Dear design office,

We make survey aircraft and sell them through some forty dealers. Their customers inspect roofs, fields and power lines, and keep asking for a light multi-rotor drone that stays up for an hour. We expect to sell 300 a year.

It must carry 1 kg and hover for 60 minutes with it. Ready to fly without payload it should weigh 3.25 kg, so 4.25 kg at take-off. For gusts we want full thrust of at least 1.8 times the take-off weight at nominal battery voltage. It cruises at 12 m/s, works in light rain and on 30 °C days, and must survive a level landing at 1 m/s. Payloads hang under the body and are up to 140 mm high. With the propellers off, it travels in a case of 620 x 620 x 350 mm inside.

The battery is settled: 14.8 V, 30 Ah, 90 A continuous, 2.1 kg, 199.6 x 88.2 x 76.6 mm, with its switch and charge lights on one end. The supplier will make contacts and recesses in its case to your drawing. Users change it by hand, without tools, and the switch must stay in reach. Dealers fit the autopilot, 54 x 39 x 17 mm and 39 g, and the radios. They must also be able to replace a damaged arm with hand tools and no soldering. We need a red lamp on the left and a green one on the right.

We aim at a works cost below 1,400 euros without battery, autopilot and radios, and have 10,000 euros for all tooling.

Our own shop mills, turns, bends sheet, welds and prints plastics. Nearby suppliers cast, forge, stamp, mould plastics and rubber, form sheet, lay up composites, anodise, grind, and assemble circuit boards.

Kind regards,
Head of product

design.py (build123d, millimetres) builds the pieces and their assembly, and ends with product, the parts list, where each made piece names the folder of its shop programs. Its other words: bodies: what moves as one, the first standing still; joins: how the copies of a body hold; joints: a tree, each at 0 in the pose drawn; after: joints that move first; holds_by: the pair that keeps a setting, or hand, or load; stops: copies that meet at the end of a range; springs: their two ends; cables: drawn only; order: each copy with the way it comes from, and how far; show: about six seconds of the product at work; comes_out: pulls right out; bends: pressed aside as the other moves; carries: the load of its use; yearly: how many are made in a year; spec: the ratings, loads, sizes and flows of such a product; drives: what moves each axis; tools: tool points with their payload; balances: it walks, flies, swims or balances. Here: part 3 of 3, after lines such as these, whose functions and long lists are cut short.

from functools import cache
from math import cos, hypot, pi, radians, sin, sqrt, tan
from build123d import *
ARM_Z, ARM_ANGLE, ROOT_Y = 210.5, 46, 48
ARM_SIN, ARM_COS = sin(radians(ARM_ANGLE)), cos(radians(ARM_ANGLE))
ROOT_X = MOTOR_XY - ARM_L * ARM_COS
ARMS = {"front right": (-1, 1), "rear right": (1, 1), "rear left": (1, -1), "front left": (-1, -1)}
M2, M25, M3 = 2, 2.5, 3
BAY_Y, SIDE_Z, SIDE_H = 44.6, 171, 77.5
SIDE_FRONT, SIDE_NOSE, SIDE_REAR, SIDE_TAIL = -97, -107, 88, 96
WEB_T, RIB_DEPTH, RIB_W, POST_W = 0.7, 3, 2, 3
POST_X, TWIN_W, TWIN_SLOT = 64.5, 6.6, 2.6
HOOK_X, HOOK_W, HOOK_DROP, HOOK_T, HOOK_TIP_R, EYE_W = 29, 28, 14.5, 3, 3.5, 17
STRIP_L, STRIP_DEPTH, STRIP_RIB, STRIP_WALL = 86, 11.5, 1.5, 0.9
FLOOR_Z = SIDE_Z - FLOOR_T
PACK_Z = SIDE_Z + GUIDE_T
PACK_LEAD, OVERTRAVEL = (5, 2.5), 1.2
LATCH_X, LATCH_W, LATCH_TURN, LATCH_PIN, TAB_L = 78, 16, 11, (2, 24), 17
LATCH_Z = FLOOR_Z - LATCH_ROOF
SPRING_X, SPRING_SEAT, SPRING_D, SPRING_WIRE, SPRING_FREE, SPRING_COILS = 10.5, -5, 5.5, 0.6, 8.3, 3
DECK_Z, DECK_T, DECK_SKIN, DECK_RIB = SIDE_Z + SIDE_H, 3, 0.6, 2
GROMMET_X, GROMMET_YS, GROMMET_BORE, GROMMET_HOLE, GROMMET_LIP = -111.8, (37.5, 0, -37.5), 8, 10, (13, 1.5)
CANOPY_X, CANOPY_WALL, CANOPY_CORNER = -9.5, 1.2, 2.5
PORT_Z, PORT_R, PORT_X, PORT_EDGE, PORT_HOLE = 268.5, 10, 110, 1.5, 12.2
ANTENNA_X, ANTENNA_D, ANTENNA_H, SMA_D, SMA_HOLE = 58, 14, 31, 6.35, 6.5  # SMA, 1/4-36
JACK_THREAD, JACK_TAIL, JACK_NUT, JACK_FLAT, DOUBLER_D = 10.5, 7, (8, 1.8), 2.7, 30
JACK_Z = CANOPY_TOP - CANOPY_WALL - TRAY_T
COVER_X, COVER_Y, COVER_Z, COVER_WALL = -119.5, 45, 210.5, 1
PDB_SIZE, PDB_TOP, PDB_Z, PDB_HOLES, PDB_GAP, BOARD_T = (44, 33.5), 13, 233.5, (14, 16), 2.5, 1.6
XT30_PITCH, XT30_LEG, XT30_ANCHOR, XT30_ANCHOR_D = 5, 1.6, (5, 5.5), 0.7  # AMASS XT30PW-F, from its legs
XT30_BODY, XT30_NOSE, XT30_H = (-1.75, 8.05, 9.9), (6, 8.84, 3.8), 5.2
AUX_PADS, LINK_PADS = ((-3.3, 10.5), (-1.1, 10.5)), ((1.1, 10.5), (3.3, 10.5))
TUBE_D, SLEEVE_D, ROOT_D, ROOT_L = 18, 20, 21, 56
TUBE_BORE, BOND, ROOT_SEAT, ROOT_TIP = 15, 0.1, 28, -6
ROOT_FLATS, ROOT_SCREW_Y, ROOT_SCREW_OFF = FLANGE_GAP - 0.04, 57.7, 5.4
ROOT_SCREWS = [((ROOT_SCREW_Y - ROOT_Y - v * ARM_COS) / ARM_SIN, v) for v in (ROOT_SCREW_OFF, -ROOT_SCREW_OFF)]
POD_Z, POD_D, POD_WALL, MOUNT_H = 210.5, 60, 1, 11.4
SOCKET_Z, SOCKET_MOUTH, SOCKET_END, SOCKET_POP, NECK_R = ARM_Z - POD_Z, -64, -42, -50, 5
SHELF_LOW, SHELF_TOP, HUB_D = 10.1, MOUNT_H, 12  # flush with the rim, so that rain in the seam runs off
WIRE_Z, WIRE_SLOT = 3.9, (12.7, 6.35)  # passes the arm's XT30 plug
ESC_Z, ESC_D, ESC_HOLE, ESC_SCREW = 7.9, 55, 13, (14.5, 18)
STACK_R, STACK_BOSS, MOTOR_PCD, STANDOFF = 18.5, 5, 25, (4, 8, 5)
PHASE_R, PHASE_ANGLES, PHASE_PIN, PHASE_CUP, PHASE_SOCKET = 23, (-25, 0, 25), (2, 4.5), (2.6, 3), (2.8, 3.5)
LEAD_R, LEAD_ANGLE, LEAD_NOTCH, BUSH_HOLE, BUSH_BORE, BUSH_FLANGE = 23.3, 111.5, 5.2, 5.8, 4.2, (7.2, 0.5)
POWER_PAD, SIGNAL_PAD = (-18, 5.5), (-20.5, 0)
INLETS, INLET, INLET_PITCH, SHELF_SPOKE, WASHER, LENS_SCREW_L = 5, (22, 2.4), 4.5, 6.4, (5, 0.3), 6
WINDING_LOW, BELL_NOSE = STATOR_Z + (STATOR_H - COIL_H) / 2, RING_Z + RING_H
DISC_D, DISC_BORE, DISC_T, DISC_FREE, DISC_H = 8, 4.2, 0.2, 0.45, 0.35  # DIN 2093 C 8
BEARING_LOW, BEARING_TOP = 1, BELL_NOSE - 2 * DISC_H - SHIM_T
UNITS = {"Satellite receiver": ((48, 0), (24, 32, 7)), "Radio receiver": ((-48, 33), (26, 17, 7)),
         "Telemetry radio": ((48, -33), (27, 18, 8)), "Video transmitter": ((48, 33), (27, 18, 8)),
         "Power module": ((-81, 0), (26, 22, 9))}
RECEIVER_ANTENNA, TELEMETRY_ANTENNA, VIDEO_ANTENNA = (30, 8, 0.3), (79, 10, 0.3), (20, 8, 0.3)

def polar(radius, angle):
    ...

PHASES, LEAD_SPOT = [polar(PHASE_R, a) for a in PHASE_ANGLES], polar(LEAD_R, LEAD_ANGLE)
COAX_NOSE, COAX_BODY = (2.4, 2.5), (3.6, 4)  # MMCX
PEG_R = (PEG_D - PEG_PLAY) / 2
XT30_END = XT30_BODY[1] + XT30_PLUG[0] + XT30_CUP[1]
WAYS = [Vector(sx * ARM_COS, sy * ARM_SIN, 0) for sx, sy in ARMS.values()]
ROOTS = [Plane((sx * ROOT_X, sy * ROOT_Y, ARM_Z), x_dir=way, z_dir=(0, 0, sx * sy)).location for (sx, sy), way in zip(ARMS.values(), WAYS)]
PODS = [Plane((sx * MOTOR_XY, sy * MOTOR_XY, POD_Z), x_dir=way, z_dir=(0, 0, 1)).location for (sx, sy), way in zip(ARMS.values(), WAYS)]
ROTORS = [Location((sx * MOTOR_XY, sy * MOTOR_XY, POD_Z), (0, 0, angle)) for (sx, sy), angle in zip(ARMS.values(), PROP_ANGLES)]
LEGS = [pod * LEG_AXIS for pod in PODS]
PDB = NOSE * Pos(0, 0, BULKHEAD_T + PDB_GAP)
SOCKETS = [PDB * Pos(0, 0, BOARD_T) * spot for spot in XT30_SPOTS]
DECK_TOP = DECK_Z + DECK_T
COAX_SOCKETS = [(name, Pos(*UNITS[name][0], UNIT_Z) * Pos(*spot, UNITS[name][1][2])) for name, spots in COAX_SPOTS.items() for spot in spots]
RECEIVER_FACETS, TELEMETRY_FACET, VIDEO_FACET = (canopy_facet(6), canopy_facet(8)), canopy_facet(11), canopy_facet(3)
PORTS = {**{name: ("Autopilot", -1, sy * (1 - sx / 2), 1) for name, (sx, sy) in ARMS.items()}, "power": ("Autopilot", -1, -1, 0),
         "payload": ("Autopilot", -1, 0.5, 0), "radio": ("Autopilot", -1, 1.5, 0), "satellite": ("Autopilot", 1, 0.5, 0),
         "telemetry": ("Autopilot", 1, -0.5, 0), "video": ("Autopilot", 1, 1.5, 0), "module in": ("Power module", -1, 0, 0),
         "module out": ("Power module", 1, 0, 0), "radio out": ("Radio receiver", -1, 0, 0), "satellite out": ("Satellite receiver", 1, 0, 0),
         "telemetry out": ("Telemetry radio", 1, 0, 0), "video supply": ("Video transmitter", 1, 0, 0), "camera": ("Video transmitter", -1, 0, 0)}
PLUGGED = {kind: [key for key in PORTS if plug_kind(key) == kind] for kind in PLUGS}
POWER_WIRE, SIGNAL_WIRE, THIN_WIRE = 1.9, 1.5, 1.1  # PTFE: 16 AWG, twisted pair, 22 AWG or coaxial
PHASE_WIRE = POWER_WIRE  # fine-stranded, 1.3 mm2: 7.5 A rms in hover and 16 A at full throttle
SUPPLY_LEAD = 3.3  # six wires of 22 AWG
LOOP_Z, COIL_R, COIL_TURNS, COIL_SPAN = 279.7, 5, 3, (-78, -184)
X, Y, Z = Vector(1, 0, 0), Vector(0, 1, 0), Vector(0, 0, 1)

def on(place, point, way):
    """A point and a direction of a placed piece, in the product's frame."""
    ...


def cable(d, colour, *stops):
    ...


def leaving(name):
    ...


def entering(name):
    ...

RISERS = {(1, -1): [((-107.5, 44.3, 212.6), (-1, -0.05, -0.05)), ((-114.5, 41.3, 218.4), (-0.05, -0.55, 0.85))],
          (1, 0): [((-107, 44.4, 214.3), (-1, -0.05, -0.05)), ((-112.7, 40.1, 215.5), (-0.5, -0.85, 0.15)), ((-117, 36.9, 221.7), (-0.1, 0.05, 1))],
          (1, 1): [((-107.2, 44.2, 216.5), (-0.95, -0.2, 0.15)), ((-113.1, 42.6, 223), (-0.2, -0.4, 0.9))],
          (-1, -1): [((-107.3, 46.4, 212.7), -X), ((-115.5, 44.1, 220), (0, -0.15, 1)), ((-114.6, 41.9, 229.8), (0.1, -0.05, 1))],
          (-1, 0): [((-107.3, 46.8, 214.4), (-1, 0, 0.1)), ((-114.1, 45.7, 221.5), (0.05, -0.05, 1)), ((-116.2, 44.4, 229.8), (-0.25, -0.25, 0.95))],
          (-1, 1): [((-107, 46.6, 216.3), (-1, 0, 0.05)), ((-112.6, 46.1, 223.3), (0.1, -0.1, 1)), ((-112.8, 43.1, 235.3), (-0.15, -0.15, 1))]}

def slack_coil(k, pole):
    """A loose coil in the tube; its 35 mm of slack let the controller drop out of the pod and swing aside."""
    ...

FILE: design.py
def arm_lead(k, pole):
    """From the controller through tube and root, then between the flanges to the nose. Pole 1 is plus, 0 signal, -1 minus."""
    (sx, sy), pod, way = list(ARMS.values())[k], PODS[k], WAYS[k]
    level = pole * sy  # all four plugs are wired alike, so plus lies on top on the right and underneath on the left
    z, duct_z, lane, bend = ARM_Z + 1.75 * level, COVER_Z + 3.8 + 1.75 * level, BAY_Y + WEB_T + 1.35, 6

    def along(u):
        return Vector(sx * ROOT_X, sy * ROOT_Y, z) + way * u, -way

    pad, hole = (POWER_PAD[0], -pole * POWER_PAD[1]) if pole else SIGNAL_PAD, (-pole * 3, WIRE_Z)
    stops = [on(pod, (*pad, ESC_Z - BOARD_T - 1), -X), on(pod, (-POD_D / 2, *hole), -X), on(pod, (SOCKET_POP, *hole), -X),
             *slack_coil(k, pole), along(ROOT_L + 15), along(ROOT_SEAT)]
    if sx > 0:
        stops += [along(1), ((ROOT_X - 4.2, sy * lane, z), -X), ((-STRIP_L / 2, sy * lane, z), -X), ((-POST_X, sy * lane, duct_z), -X),
                  ((SIDE_FRONT - 2, sy * lane, duct_z), -X)]
    else:
        start, _ = along((bend * (1 + ARM_COS) + 0.4) / ARM_SIN)
        centre = start + Vector(-ARM_SIN, -sy * ARM_COS, 0) * bend
        stops += [(start, -way), (centre + X * bend, -sy * Y), (centre - Y * sy * bend, -X),
                  ((SIDE_FRONT - 1, sy * (lane + 2.4), duct_z), -X)]
    stops += [((x, sy * y, height), (dx, sy * dy, dz)) for (x, y, height), (dx, dy, dz) in RISERS[sx, level]]
    if pole:
        return stops + [on(SOCKETS[k], (XT30_END, -pole * XT30_PITCH / 2, XT30_H / 2), -X)]
    y = sy * (GROMMET_YS[0] + 0.5 - 0.8 * sx)
    return stops + [((COVER_X + 2.3, y, PDB_Z + 6), Z), ((GROMMET_X - 1.2, y, DECK_Z + 0.5), (0.3, 0, 1)),
                    ((GROMMET_X + 9, y - sy * 3, DECK_TOP + 6), (1, -sy * 0.4, 0.1)), ((-POST_X, sy * (15 - sx), DECK_TOP + 7), (1, -sy * 0.25, 0.1)),
                    entering(list(ARMS)[k])]


# Each phase lead's way over the lens's floor: its heading from the notch, its middle, and its headings there and at its plug
PHASE_LANES, PHASE_BEND = [(-110, (-6, 3), -45, -15), (-86, (-3, 5), -38, 0), (-63, (4, 6.5), -10, 15)], 6.5


def phase_lead(k, n):
    """From the winding down through the bush and the controller's notch, then in a slack bow over the lens's floor to its plug."""
    start = Vector(LEAD_SPOT) + Vector(polar(0.59 * PHASE_WIRE, LEAD_ANGLE + 60 + 120 * n))
    plug = Vector(*PHASES[n], ESC_Z - BOARD_T - PHASE_SOCKET[1] - PHASE_CUP[1])
    (leave, middle, pass_by, arrive), low = PHASE_LANES[n], Z * (plug.Z - PHASE_BEND)
    out, home = Vector(polar(1, leave)), Vector(polar(1, arrive))
    stops = [(start + Z * WINDING_LOW, -Z), (start + Z * plug.Z, -Z), (start + out * PHASE_BEND + low, out), (Vector(middle) + low, polar(1, pass_by)),
             (plug - (home + Z) * PHASE_BEND, home), (plug, Z)]
    return [on(PODS[k], *stop) for stop in stops]


def board_lead(pad, end, spread=0):
    """From a pad of the distribution board up through the middle grommet."""
    at, out = on(PDB, (*pad, BOARD_T), Z)
    return [(at, out), ((at.X - 3.6, 0.75 * at.Y, at.Z + 3.7), (0, -0.08 * at.Y, 1)), ((at.X - 3.4, 0.6 * at.Y, DECK_TOP), Z), *end[:-1],
            (end[-1][0] + Y * spread, end[-1][1])]


def patch_lead(start, end, *between):
    return cable(SIGNAL_WIRE, "black", leaving(start), *between, entering(end))


def coax_lead(k, end, *between):
    return cable(THIN_WIRE, "brown", on(COAX_SOCKETS[k][1], (0, 0, COAX_BODY[1]), Z), *between, end)


def feed(facet, way):
    """The middle of a flat antenna, met along its face."""
    return on(facet, (0, 0, RECEIVER_ANTENNA[2] + THIN_WIRE / 2), way)


# ---------------------------------------------------------------- Product
ANODISED, CARBON, NYLON, ALLOY = "#1b1b1d anodised", "#2e2f32 plastic", "#1b1b1d plastic", "aluminium 6061-T6"
PACK = "smart lithium-ion battery pack 4S 14.8 V 30 Ah 90 A with protection board, thermistor, switch and charge lights"
MOTOR_KIT = "frameless brushless outrunner motor 5004 24N28P 400 rpm/V 14.8 V 300 W"
BLADE_PLUG = "two-blade battery connector 90 A, gold-plated"
BEARING = "flanged ball bearing F684ZZ 4 x 9 x 4"


def made(folder, material=ALLOY, finish=ANODISED, **more):
    return {"folder": folder, "material": material, "finish": finish, **more}


def bought(name, material, finish, grams, **more):
    return {"bought": name, "material": material, "finish": finish, "grams": grams, **more}


def fastener(name):
    return {"bought": name, "finish": "blackened steel"}


def thread(male, d, pitch, top):
    return {"threads": [{"male": male, "d": d, "pitch": pitch, "from": [0, 0, 0], "to": [0, 0, top]}]}


def copies(name, count, k=0):
    """The k-th set of that many copies."""
    return [f"{name}-{k * count + n + 1}" for n in range(count)]


def put(names, way=None, travel=20, **more):
    names = [names] if isinstance(names, str) else names
    return {"put": names, **({"from": list(Vector(way)), "travel": travel} if way is not None else {}), **more}


def from_both_sides(name, each, travel=15):
    return [put(copies(name, each, k), side, travel) for k, side in enumerate((Y, -Y))]


def propeller_name(k):
    return f"Propeller {'CW' if k % 2 else 'CCW'}-{k // 2 + 1}"


def lens_name(k):
    return f"{'Red' if k > 1 else 'Green'} lens-{k % 2 + 1}"


def rotor_copies(k):
    singles = ("Bell", "Magnet ring", "Shaft", "Shaft clip", "Hub plate")
    pairs = ("Disc spring", "Shaft washer", "Bearing inner ring", "Propeller screw")
    return [*(f"{name}-{k + 1}" for name in singles), propeller_name(k), *(copy for name in pairs for copy in copies(name, 2, k))]


def arm_joins(k):
    pairs = [("Arm tube", "Arm root", "glue"), ("Arm tube", "Motor mount", "glue"), ("Leg rod", "Leg socket", "glue"), ("Foot", "Leg rod", "press"),
             ("Stator core", "Motor base", "glue"), ("Magnet ring", "Bell", "glue"), ("Shaft", "Bell", "press"),
             ("Arm plug", "Arm socket", "press"), ("Gap pad", "Motor mount", "glue"), ("Phase bush", "Motor mount", "press")]
    phases = zip(*(copies(f"Phase {name}", 3, k) for name in ("pin", "socket")))
    return [*([f"{a}-{k + 1}", f"{b}-{k + 1}", how] for a, b, how in pairs), [f"Arm socket-{k + 1}", "Power board-1", "solder"],
            *([name, f"Motor base-{k + 1}", "press"] for name in copies("Bearing outer ring", 2, k)),
            *(join for pin, socket in phases for join in ([pin, socket, "press"], [socket, f"Speed controller-{k + 1}", "solder"]))]


def arm_steps(k):
    n, way = k + 1, WAYS[k]
    leg_down = on(LEGS[k], (0, 0, 0), -Z)[1]
    pod_across, clip_back = on(PODS[k], (0, 0, 0), Y)[1], on(ROTORS[k], (0, 0, 0), -X)[1]
    lower, upper = zip(copies("Bearing outer ring", 2, k), copies("Bearing inner ring", 2, k))
    discs, washers = copies("Disc spring", 2, k), copies("Shaft washer", 2, k)
    return [
        # The rotor is bonded and then balanced with dabs of epoxy, which aren't drawn
        {"group": f"bell {n}", "steps": [put(f"Bell-{n}"), put(f"Magnet ring-{n}", -Z), put(f"Shaft-{n}", Z, 40),
                                         *(put(name, -Z, 25) for name in (discs[1], discs[0], washers[1]))]},
        {"group": f"motor {n}", "steps": [
            put(f"Motor base-{n}"), put(list(upper), Z), put(list(lower), -Z), put([f"Stator core-{n}", f"Stator winding-{n}"], Z),
            put(f"@bell {n}", Z, 30), put(washers[0], -Z), put(f"Shaft clip-{n}", clip_back)]},
        # The arm's leads are soldered to the controller on the bench; their plugs pass through mount, tube and root
        {"group": f"controller {n}", "steps": [put(f"Speed controller-{n}"), put(copies("Phase socket", 3, k), -Z)]},
        {"group": f"arm {n}", "steps": [
            put(f"Arm root-{n}"), put(f"Arm tube-{n}", way, 32), put(f"Motor mount-{n}", way, 25), put(f"Root rivet-{n}", on(ROOTS[k], (0, 0, 0), -Y)[1]),
            put(f"Phase bush-{n}", Z), put(f"@motor {n}", Z), put(copies("Motor screw", 4, k), -Z), put(f"Gap pad-{n}", -Z),
            put(f"@controller {n}", -Z), put(copies("Controller screw", 2, k), -Z), put(copies("Lens standoff", 2, k), -Z),
            # The mount's rivets narrow the tube, so they are set once the plugs have passed, with the pod upside down and the leads clear
            *(put(name, pod_across * s) for name, s in zip(copies("Mount rivet", 2, k), (1, -1))),
            put(copies("Phase pin", 3, k), -Z, 6), put(lens_name(k), -Z), put(copies("Lens screw", 2, k), -Z),
            put(f"Leg socket-{n}", leg_down), put(f"Leg screw-{n}", -pod_across), put(f"Leg rod-{n}", leg_down), put(f"Foot-{n}", leg_down, 25)]},
        put(f"@arm {n}", way, 40),
        *(put(copies("Root screw", 2, 2 * k + half), on(ROOTS[k], (0, 0, 0), side)[1], 12) for half, side in enumerate((Z, -Z)))]


PLUG_COPIES = {f"{kind}-{k + 1}": PORTS[key] for kind, keys in PLUGGED.items() for k, key in enumerate(keys)}


def plugged(end):
    return [name for name, where in PLUG_COPIES.items() if where[1] == end]


PACK_COPIES = ["Battery-1", *copies("Charge light", 4), "Power button-1", *copies("Pack contact", 2)]
FLAT_ANTENNAS = [*copies("Receiver antenna", 2), "Telemetry antenna-1", "Video antenna-1"]

product = {
    "name": "Quadcopter",
    "yearly": 300,
    "pieces": {
        "Floor": made("floor"),
        "Left side": made("left_side"),
        "Right side": made("right_side"),
        "Bulkhead": made("bulkhead"),
        "Deck": made("deck"),
        "Canopy lug": made("canopy_lug"),
        "Autopilot tray": made("autopilot_tray"),
        "Antenna plate": made("antenna_plate"),
        "Battery guide": made("battery_guide", "PET", NYLON),
        "Nose cover": made("nose_cover", "PA12", NYLON),
        "Cable strip": made("cable_strip", "PA12", NYLON),
        "Latch": made("latch", "PA12", NYLON),
        "Latch bracket": made("latch_bracket", "PA12", NYLON),
        "Latch spring": made("latch_spring", "stainless steel 304", "stainless steel"),  # hard-drawn spring wire
        "Canopy": made("canopy", "ASA", "#f01010 plastic"),
        "Arm root": made("arm_root", threads=[{"male": False, "d": M3, "pitch": 0.5, "from": [u, v, ROOT_FLATS / 2], "to": [u, v, -ROOT_FLATS / 2]}
                                              for u, v in ROOT_SCREWS]),
        "Motor mount": made("motor_mount"),
        "Leg socket": made("leg_socket", "aluminium 7075-T6", threads=[{"male": False, "d": M2, "pitch": 0.4, "from": [0, -PEG_R, 0], "to": [0, PEG_R, 0]}]),
        "Motor base": made("motor_base"),
        "Bell": made("bell"),
        "Shaft": made("shaft", "stainless steel 420", "stainless steel"),
        "Hub plate": made("hub_plate"),
        "Green lens": made("lens", "PC", "#20e030 plastic"),
        "Red lens": made("lens", "PC", "#f03020 plastic"),
        "Pack pad": made("pack_pad", "foam", "black foam"),
        "Pack bumper": made("pack_bumper", "foam", "black foam"),
        "Autopilot pad": made("autopilot_pad", "foam", "black foam"),
        "Unit pad": made("unit_pad", "foam", "black foam"),
        "Speed controller": made("speed_controller", "FR4", "green plastic"),
        "Power board": made("power_board", "FR4", "green plastic"),
        "Arm tube": bought("roll-wrapped carbon fibre tube 18 x 15, lengthwise plies under a woven skin, 120 GPa, cut and drilled", "carbon fibre", "#48494c plastic", 25),
        "Leg rod": bought("pultruded carbon fibre rod 4", "carbon fibre", CARBON, 3.7),
        "Grommet": bought("open rubber grommet, 8 bore, for a 10 mm hole", "rubber", "black rubber", 0.3),
        "Foot": bought("rubber end cap for 4 mm rod", "rubber", "black rubber", 0.3),
        "Propeller CCW": bought("carbon fibre propeller 18 x 6.1 in, anticlockwise", "carbon fibre", CARBON, 21),
        "Propeller CW": bought("carbon fibre propeller 18 x 6.1 in, clockwise", "carbon fibre", CARBON, 21),
        "Stator core": bought(MOTOR_KIT, "electrical steel", "steel", 20),
        "Stator winding": bought(MOTOR_KIT, "copper", "copper", 12),
        "Magnet ring": bought(MOTOR_KIT, "steel", "nickel", 17),
        "Phase pin": bought("2 mm bullet plug 20 A, gold-plated", "brass", "brass", 0.2),
        "Phase socket": bought("2 mm bullet socket 20 A for boards, gold-plated", "brass", "brass", 0.15),
        "Phase bush": bought("silicone feed-through bush 4.2 x 6", "silicone", "grey rubber", 0.05),
        "Gap pad": bought("soft thermal gap filler pad 3 W/mK, 2.5 mm, Shore 00 30", "silicone", "grey rubber", 1.2),
        "Bearing outer ring": bought(BEARING, "steel", "steel", 0.7),
        "Bearing inner ring": bought(BEARING, "steel", "steel", 0.45),
        "Disc spring": bought(f"disc spring DIN 2093 C 8, 8 x 4.2 x 0.2, free height {DISC_FREE}, 39 N at 0.26", "spring steel", "steel", 0.057, flexible=True),
        "Shaft washer": bought("brass shim washer 4 x 5.6 x 0.3, from a set of 0.15 to 0.45", "brass", "brass", 0.03),
        "Shaft clip": {"bought": "DIN6799 3.2"},
        "Battery": bought(PACK, "ABS", "#202022 plastic", 2096.4),
        "Charge light": bought(PACK, "PC", "#20f030 plastic", 0.1),
        "Power button": bought(PACK, "PC", "#f04038 plastic", 0.6),
        "Pack contact": bought(PACK, "copper", "brass", 1.3, flexible=True),  # gold-plated spring copper C18080
        "Battery plug": bought(BLADE_PLUG, "PA6", "black plastic", 2),
        "Plug blade": bought(BLADE_PLUG, "copper", "brass", 1.9),
        "Arm socket": bought("XT30PW-F board socket 30 A", "PA6", "yellow plastic", 1.3),
        "Arm plug": bought("XT30U-M cable plug 30 A", "PA6", "yellow plastic", 1),
        "Arm fuse": bought("surface-mount fuse 25 A 32 V, 10.1 x 3.1 x 3.1", "FR4", "white plastic", 0.2),
        "Payload socket": bought("Micro-Fit 3.0 board socket, four ways, 5 A", "PA6", "black plastic", 1),
        "Signal plug": bought("JST GH cable plug, four ways, 1 A", "PA6", "white plastic", 0.1),
        "Supply plug": bought("JST PA latching cable plug, six ways, 3 A a contact, 22 AWG", "PA6", "white plastic", 0.5),
        "Module plug": bought("JST PA latching cable plug, two ways, 3 A a contact, 22 AWG", "PA6", "white plastic", 0.2),
        "Autopilot": bought("autopilot 5 V 2.5 W with gyroscopes, accelerometers, barometer and compass", "ABS", "dark grey plastic", 39),
        "Satellite receiver": bought("GNSS receiver 5 V 0.4 W", "ABS", "dark grey plastic", 8),
        "Radio receiver": bought("radio control receiver 2.4 GHz 5 V 0.3 W", "ABS", "dark grey plastic", 3),
        "Telemetry radio": bought("telemetry radio 915 MHz 5 V 0.5 W", "ABS", "dark grey plastic", 6),
        "Video transmitter": bought("video transmitter 5.8 GHz 5 V 1.5 W", "ABS", "dark grey plastic", 5),
        "Receiver antenna": bought("self-adhesive flexible dipole antenna 2.4 GHz", "PET", "black plastic", 0.3),
        "Telemetry antenna": bought("self-adhesive flexible dipole antenna 915 MHz", "PET", "black plastic", 0.7),
        "Video antenna": bought("self-adhesive flexible dipole antenna 5.8 GHz", "PET", "black plastic", 0.2),
        "Warning label": bought("self-adhesive polyester label 60 x 25, printed: Never fly over people", "PET", "white plastic", 0.4),
        "Power module": bought("power module 14.8 V to 5 V 3 A with voltage sensing", "ABS", "dark grey plastic", 9),
        "Antenna": bought("helical GNSS stub antenna, SMA", "TPU", "#262022 plastic", 7, **thread(False, SMA_D, 0.706, 8.5)),
        "Antenna jack": bought("SMA bulkhead jack", "brass", "brass", 3, **thread(True, SMA_D, 0.706, JACK_THREAD)),
        "Antenna nut": bought("panel nut 1/4-36", "brass", "brass", 0.4, **thread(False, SMA_D, 0.706, JACK_NUT[1])),
        "Antenna plug": bought("MMCX cable plug", "brass", "brass", 0.3),
        "Tail camera": bought("micro video camera 5 V 0.5 W, M12 lens", "ABS", "black plastic", 4, **thread(True, 12, 0.5, 6.5)),
        "Camera ring": bought("M12 x 0.5 lens hood and lock ring", "ABS", "dark grey plastic", 1, **thread(False, 12, 0.5, 6.5)),
        "Lens standoff": bought("hexagon standoff M2 x 8, male and female", "aluminium", "aluminium", 0.3,
                                threads=[{"male": male, "d": M2, "pitch": 0.4, "from": [0, 0, z], "to": [0, 0, z + STANDOFF[2]]}
                                         for male, z in ((True, 0), (False, -STANDOFF[1]))]),
        "Board spacer": bought("nylon spacer M2 x 2.5", "PA6", "white plastic", 0.03),
        "Floor rivet": bought("blind rivet ISO 15977 3.2 x 8", "aluminium", ANODISED, 0.25, set=True),
        "Root rivet": bought("blind rivet ISO 15977 3.2 x 6", "aluminium", ANODISED, 0.2, set=True),
        "Mount rivet": bought("blind rivet ISO 15977 4 x 6", "aluminium", ANODISED, 0.35, set=True),
        "Latch pin": {"bought": "ISO2338 2x24"},
        "Key pin": {"bought": "ISO2338 4x16"},
        "Latch stud": {"bought": "STUD M2.5x6"},
        "Latch nut": fastener("ISO4032 M2.5"),
        "Tray screw": fastener("ISO4762 M2x4"),
        "Controller screw": fastener("ISO4762 M2x5"),
        "Deck screw": fastener("ISO4762 M2x6"),
        **{name: fastener("ISO4762 M2x8") for name in ("Bulkhead screw", "Cover screw", "Lug screw", "Board screw", "Leg screw")},
        "Lens screw": bought("socket cap screw M2 x 6 with captive washer and nylon patch", "steel", "blackened steel", 0.3,
                             **thread(True, M2, 0.4, WASHER[1] - LENS_SCREW_L)),
        "Root screw": fastener("ISO4762 M3x8"),  # class 12.9 at 1.8 N m
        "Canopy screw": fastener("ISO7380 M2.5x5"),
        "Motor screw": fastener("ISO7380 M3x6"),
        "Propeller screw": fastener("ISO7380 M3x10"),
    },
    "bodies": {"frame": ["Floor-1"], **{f"{name} rotor": rotor_copies(k) for k, name in enumerate(ARMS)},
               "battery": PACK_COPIES, "latch": ["Latch-1"]},
    # Pads, bumpers, battery guides, flat antennas and the label stick by their own adhesive.
    # Screws take thread locker, which also seals the holes in a pod's shelf; those through a lens are only snugged, to 0.05 N m.
    # The antenna jack is bedded in sealant against rain, and power board and speed controllers are varnished, which is not drawn
    "joins": [
        *(join for k in range(4) for join in arm_joins(k)),
        *([name, "Floor-1", "glue"] for name in copies("Battery guide", 2)),
        *([name, "Battery-1", "glue"] for name in PACK_COPIES[1:]),  # built into the pack as sold
        *([name, "Floor-1", "press"] for name in copies("Latch stud", 2)),
        *([name, "Deck-1", "snap"] for name in copies("Grommet", 3)),
        ["Cable strip-1", "Right side-1", "snap"], ["Cable strip-2", "Left side-1", "snap"],
        *([name, wall, "glue"] for name, wall in zip(copies("Pack pad", 4), ("Right side-1", "Left side-1", "Deck-1", "Deck-1"))),
        *([name, "Bulkhead-1", how] for piece, how in (("Pack bumper", "glue"), ("Key pin", "press")) for name in copies(piece, 2)),
        ["Latch pin-1", "Latch bracket-1", "glue"], *([name, "Power board-1", "solder"] for name in (*copies("Plug blade", 2), "Payload socket-1", *copies("Arm fuse", 4))),
        *([name, "Canopy-1", "glue"] for name in ("Antenna plate-1", "Warning label-1", *FLAT_ANTENNAS)),
        *([f"Antenna plug-{k + 1}", f"{name}-1", "press"] for k, (name, _) in enumerate(COAX_SOCKETS)),
        ["Autopilot pad-1", "Autopilot tray-1", "glue"], ["Autopilot-1", "Autopilot pad-1", "glue"],
        *([f"Unit pad-{k + 1}", other, "glue"] for k, name in enumerate(UNITS) for other in ("Deck-1", f"{name}-1")),
        *([name, f"{where[0]}-1", "press"] for name, where in PLUG_COPIES.items()),
    ],
    "joints": [
        *({"name": f"{name} rotor", "type": "hinge", "on": "frame", "moves": f"{name} rotor", "at": list(pod.position + Z * BEARING_TOP),
           "axis": [0, 0, -sx * sy]} for (name, (sx, sy)), pod in zip(ARMS.items(), PODS)),
        {"name": "latch", "type": "hinge", "on": "frame", "moves": "latch", "at": [LATCH_X, 0, LATCH_Z], "axis": [0, -1, 0], "range": [0, LATCH_TURN]},
        {"name": "battery", "type": "slide", "on": "frame", "moves": "battery", "at": [0, 0, PACK_Z], "axis": [1, 0, 0], "range": [-OVERTRAVEL, 200],
         "comes_out": True, "after": {"latch": LATCH_TURN}, "holds_by": ["Latch-1", "Battery-1"]},
    ],
    "stops": [{"joint": "latch", "at": 0, "between": ["Latch-1", "Floor-1"]},
              {"joint": "latch", "at": LATCH_TURN, "between": ["Latch-1", "Latch bracket-1"]},
              {"joint": "battery", "at": -OVERTRAVEL, "between": ["Battery-1", "Bulkhead-1"]}],
    "bends": [[name, "Battery-1"] for name in copies("Pack bumper", 2)],
    "springs": [{"copy": "Latch spring-1", "from": ["latch", [LATCH_X + SPRING_X, 0, LATCH_Z + SPRING_SEAT]], "to": ["frame", [LATCH_X + SPRING_X, 0, FLOOR_Z]]}],
    # 400 rpm/V gives 0.024 N m/A: 12 A for good, and 20 A at 4,800 rpm, where the controller's limit holds it even on a full pack.
    # A rotor lifts 10.8 N at 3,400 rpm with 0.22 N m, and 22 N at full throttle with 0.45 N m: twice the take-off weight.
    "drives": [{"joint": f"{name} rotor", "by": [f"Stator core-{k + 1}", f"Magnet ring-{k + 1}"], "rated": 0.29, "peak": 0.48, "speed": 28800, "brake": False}
               for k, name in enumerate(ARMS)],
    "tools": [{"on": "Left side-1", "at": [0, 0, SIDE_Z - HOOK_DROP], "payload_kg": 1}],  # it hangs on the hooks of both sides
    "balances": True,
    # Battery rail: the pack, 14.8 V (16.8 V full), 90 A, switched and protected inside it, through the blade plug to the power board.
    #   Each speed controller, behind its own 25 A fuse, by its XT30 plug, plus on the square side, and two 16 AWG leads; its motor by three flexible leads with 2 mm plugs.
    #   It reads a 1 milliohm shunt and holds the motor to 20 A, 80 A for all four; it cuts off at a stall, and derates by its thermistor.
    #   Its lamp, 40 mA, is on the same board. The motors have no brake or encoder.
    #   The power module, 0.5 A, behind a 3 A fuse, by two 22 AWG wires through the deck and a two-way 3 A plug.
    #   The payload socket under the nose, behind another fuse.
    # 5 V rail: the power module, 3 A, to the autopilot, 1.14 A in all, by a six-way lead: plus and minus on two 3 A contacts each,
    #   the voltage signal and its return. From the autopilot's 1 A sockets to the satellite receiver, both radios and the video
    #   transmitter, which takes the most, 0.4 A, since it feeds the camera and takes its video.
    # 10 V and 3.3 V rails: on each speed controller, a regulator for the gates, 8 mA, and a step-down converter for the processor, 30 mA.
    # Throttle: a twisted pair from the autopilot to each controller; another to the payload socket.
    # Antennas: a coaxial lead to each from the satellite receiver, the radios and the video transmitter.
    # Stop: radio disarm or loss of the throttle signal stops the motors; the pack's button cuts the battery rail.
    # Each twisted pair, multi-core lead and coaxial lead carries its own return, and is drawn as one cable
    # From the root's socket to the nose each arm's three leads lie in a braided sleeve, which is not drawn
    "cables": [
        *(cable(PHASE_WIRE, colour, *phase_lead(k, n)) for k in range(4) for n, colour in enumerate(("blue", "yellow", "white"))),
        *(cable(d, colour, *arm_lead(k, pole)) for k in range(4)
          for d, colour, pole in ((POWER_WIRE, "red", 1), (SIGNAL_WIRE, "dark grey", 0), (POWER_WIRE, "black", -1))),
        *(cable(THIN_WIRE, colour, *board_lead(pad, [entering("module in")], spread))
          for pad, colour, spread in zip(AUX_PADS, ("red", "black"), (1, -0.5))),
        cable(THIN_WIRE, "dark grey", *board_lead(((LINK_PADS[0][0] + LINK_PADS[1][0]) / 2, LINK_PADS[0][1]), [
            ((-113.5, -1.5, 258), (0.1, 0, 1)), ((-100, 0, 268), X), entering("payload")])),
        cable(SUPPLY_LEAD, "red", leaving("module out"), entering("power")),
        patch_lead("radio out", "radio", ((-70.5, 26.5, 258), (0, -1, 0.5)), ((-62, 19, 262), (1, -0.2, 0.3))),
        patch_lead("satellite out", "satellite", ((69, 1, 261), Z), ((62, 2.5, 268), -X)),
        patch_lead("telemetry out", "telemetry", ((71, -30, 262), (0, 0.4, 1)), ((62, -22, 269), (-1, 0.5, 0))),
        patch_lead("video supply", "video", ((71, 31, 262), (0, -0.4, 1)), ((62, 24, 269), (-1, -0.4, 0))),
        # The leads to the canopy lie in loops, so that it lifts 100 mm before they are unplugged.
        cable(SIGNAL_WIRE, "black", ((PORT_X - CANOPY_WALL - 13, 0, PORT_Z), -X), ((45, 13, LOOP_Z), -X), ((0, 11, LOOP_Z), -X),
              ((-10, 21, LOOP_Z - 2), (0, 1, -0.4)), ((0, 30, 269), (1, 0.2, -0.6)), entering("camera")),
        coax_lead(0, ((ANTENNA_X, 0, JACK_Z - JACK_TAIL), Z), ((54, -10, 272), Z), ((42, -19, LOOP_Z), (-1, -0.6, 0)), ((-10, -30, LOOP_Z), -X),
                  ((-19, -21, LOOP_Z), Y), ((-10, -12, LOOP_Z), X), ((30, -8, LOOP_Z), X), ((ANTENNA_X - 4.5, -1, 270.5), (1, 0.2, 0))),
        coax_lead(1, feed(RECEIVER_FACETS[0], X), ((-45, 38, 270), X), ((-28, 38, 270), X), ((-23, 38, 275), Z), ((-28, 38, LOOP_Z), -X),
                  ((-65, 44, 277), (-1, 0.2, -0.3)), ((-87, 50, 272), (-1, -0.1, 0))),
        coax_lead(2, feed(RECEIVER_FACETS[1], -X), ((-37, 27, 275), (1, -0.4, 0.6)), ((-28, 14, LOOP_Z), -Y), ((-30, -22, LOOP_Z), (-0.2, -1, 0)),
                  ((-65, -44, 277), (-1, -0.3, -0.3)), ((-87, -50, 272), (-1, 0.1, 0))),
        *(coax_lead(k, feed(facet, X * -s), ((38, s * 38, 274), (-1, 0, 0.3)), ((-15, s * 42.5, 276), -X), ((-42, s * 42.5, 276), -X),
                    ((-46.3, s * 46, 273.5), (0, s, -0.72)), ((-42, s * 49.3, 271), X))
          for k, facet, s in ((3, TELEMETRY_FACET, -1), (4, VIDEO_FACET, 1))),
    ],

    "order": [
        put("Floor-1"), put(copies("Latch stud", 2), Z), put(copies("Battery guide", 2), Z),
        *({"group": f"{name} side", "steps": [put(f"{name.title()} side-1"), put(f"Pack pad-{k + 1}", way)]}
          for k, (name, way) in enumerate((("right", -Y), ("left", Y)))),
        put("@left side", Z), put("@right side", Z), put(copies("Floor rivet", 8), -Z, 10),
        {"group": "bulkhead", "steps": [put("Bulkhead-1"), put(copies("Key pin", 2), X), put(copies("Pack bumper", 2), X)]},
        put("@bulkhead", Z, 35), *from_both_sides("Bulkhead screw", 1),
        # A rear arm's leads lie behind the front arm's root, so the rear arms go on first and come off last
        *(step for k in (1, 2, 0, 3) for step in arm_steps(k)),
        *from_both_sides("Cable strip", 1),
        {"group": "power board", "steps": [put("Power board-1"), put(["Battery plug-1", *copies("Plug blade", 2)], X),
                                           put([*copies("Arm socket", 4), "Payload socket-1", *copies("Arm fuse", 4)], -X)]},
        put(copies("Board spacer", 4), -X), put("@power board", -X, 25), put(copies("Board screw", 4), -X),
        *from_both_sides("Arm plug", 2),
        put("Nose cover-1", -X, 45), *from_both_sides("Cover screw", 1),
        {"group": "deck", "steps": [put("Deck-1"), put(copies("Grommet", 3), Z), put(copies("Pack pad", 2, 1), -Z)]},
        put("@deck", Z), put(copies("Deck screw", 4), Z), put(copies("Canopy lug", 4), Z), put(copies("Lug screw", 4), Z),
        put("Autopilot tray-1", Z), put(copies("Tray screw", 4), Z), put("Autopilot pad-1", Z), put("Autopilot-1", Z),
        put(copies("Unit pad", len(UNITS)), Z), put([f"{name}-1" for name in UNITS], Z), put(plugged(1), X, 5), put(plugged(-1), -X, 5),
        put(copies("Antenna plug", len(COAX_SOCKETS)), Z, 5),
        {"group": "canopy", "steps": [put("Canopy-1"), put("Antenna plate-1", -Z), put("Antenna jack-1", -Z), put("Antenna nut-1", Z),
                                      put("Antenna-1", Z), put("Tail camera-1", -X), put("Camera ring-1", X), put(FLAT_ANTENNAS, -Z, 30),
                                      put("Warning label-1", Z)]},
        put("@canopy", Z, 40), *from_both_sides("Canopy screw", 2),
        put(PACK_COPIES, X, 210),
        {"group": "latch", "steps": [put("Latch bracket-1"), put("Latch-1", -Z), put("Latch pin-1", Y, 35), put("Latch spring-1", Z)]},
        put("@latch", -Z), put(copies("Latch nut", 2), -Z),
        put([propeller_name(k) for k in range(4)], Z), put(copies("Hub plate", 4), Z), put(copies("Propeller screw", 8), Z),
    ],
    "show": [
        {"move": {"latch": LATCH_TURN}, "seconds": 0.3}, {"move": {"battery": 120}, "seconds": 0.7},
        {"move": {"battery": 0}, "seconds": 0.7}, {"move": {"latch": 0}, "seconds": 0.3}, {"light": True, "seconds": 0.5},
        {"move": {f"{name} rotor": 2160 for name in ARMS}, "seconds": 4, "steady": True},
    ],
    "carries": [{"on": ["Left side-1", "Right side-1"], "newtons": 10}],
    "spec": {"grams": 3250, "volts": 14.8, "watts": 440, "run_hours": 1,  # 4.25 kg at take-off less 1 kg of payload
             # Full thrust at each motor, and a landing at 1 m/s at a leg's boss
             "loads": [*({"on": f"Motor mount-{k + 1}", "newtons": 22, "way": [0, 0, 1], "at": list(pod.position + Z * SHELF_TOP)} for k, pod in enumerate(PODS)),
                       {"on": "Motor mount-1", "newtons": 210, "way": [0, 0, 1], "at": list(LEGS[0].position)}]},
}
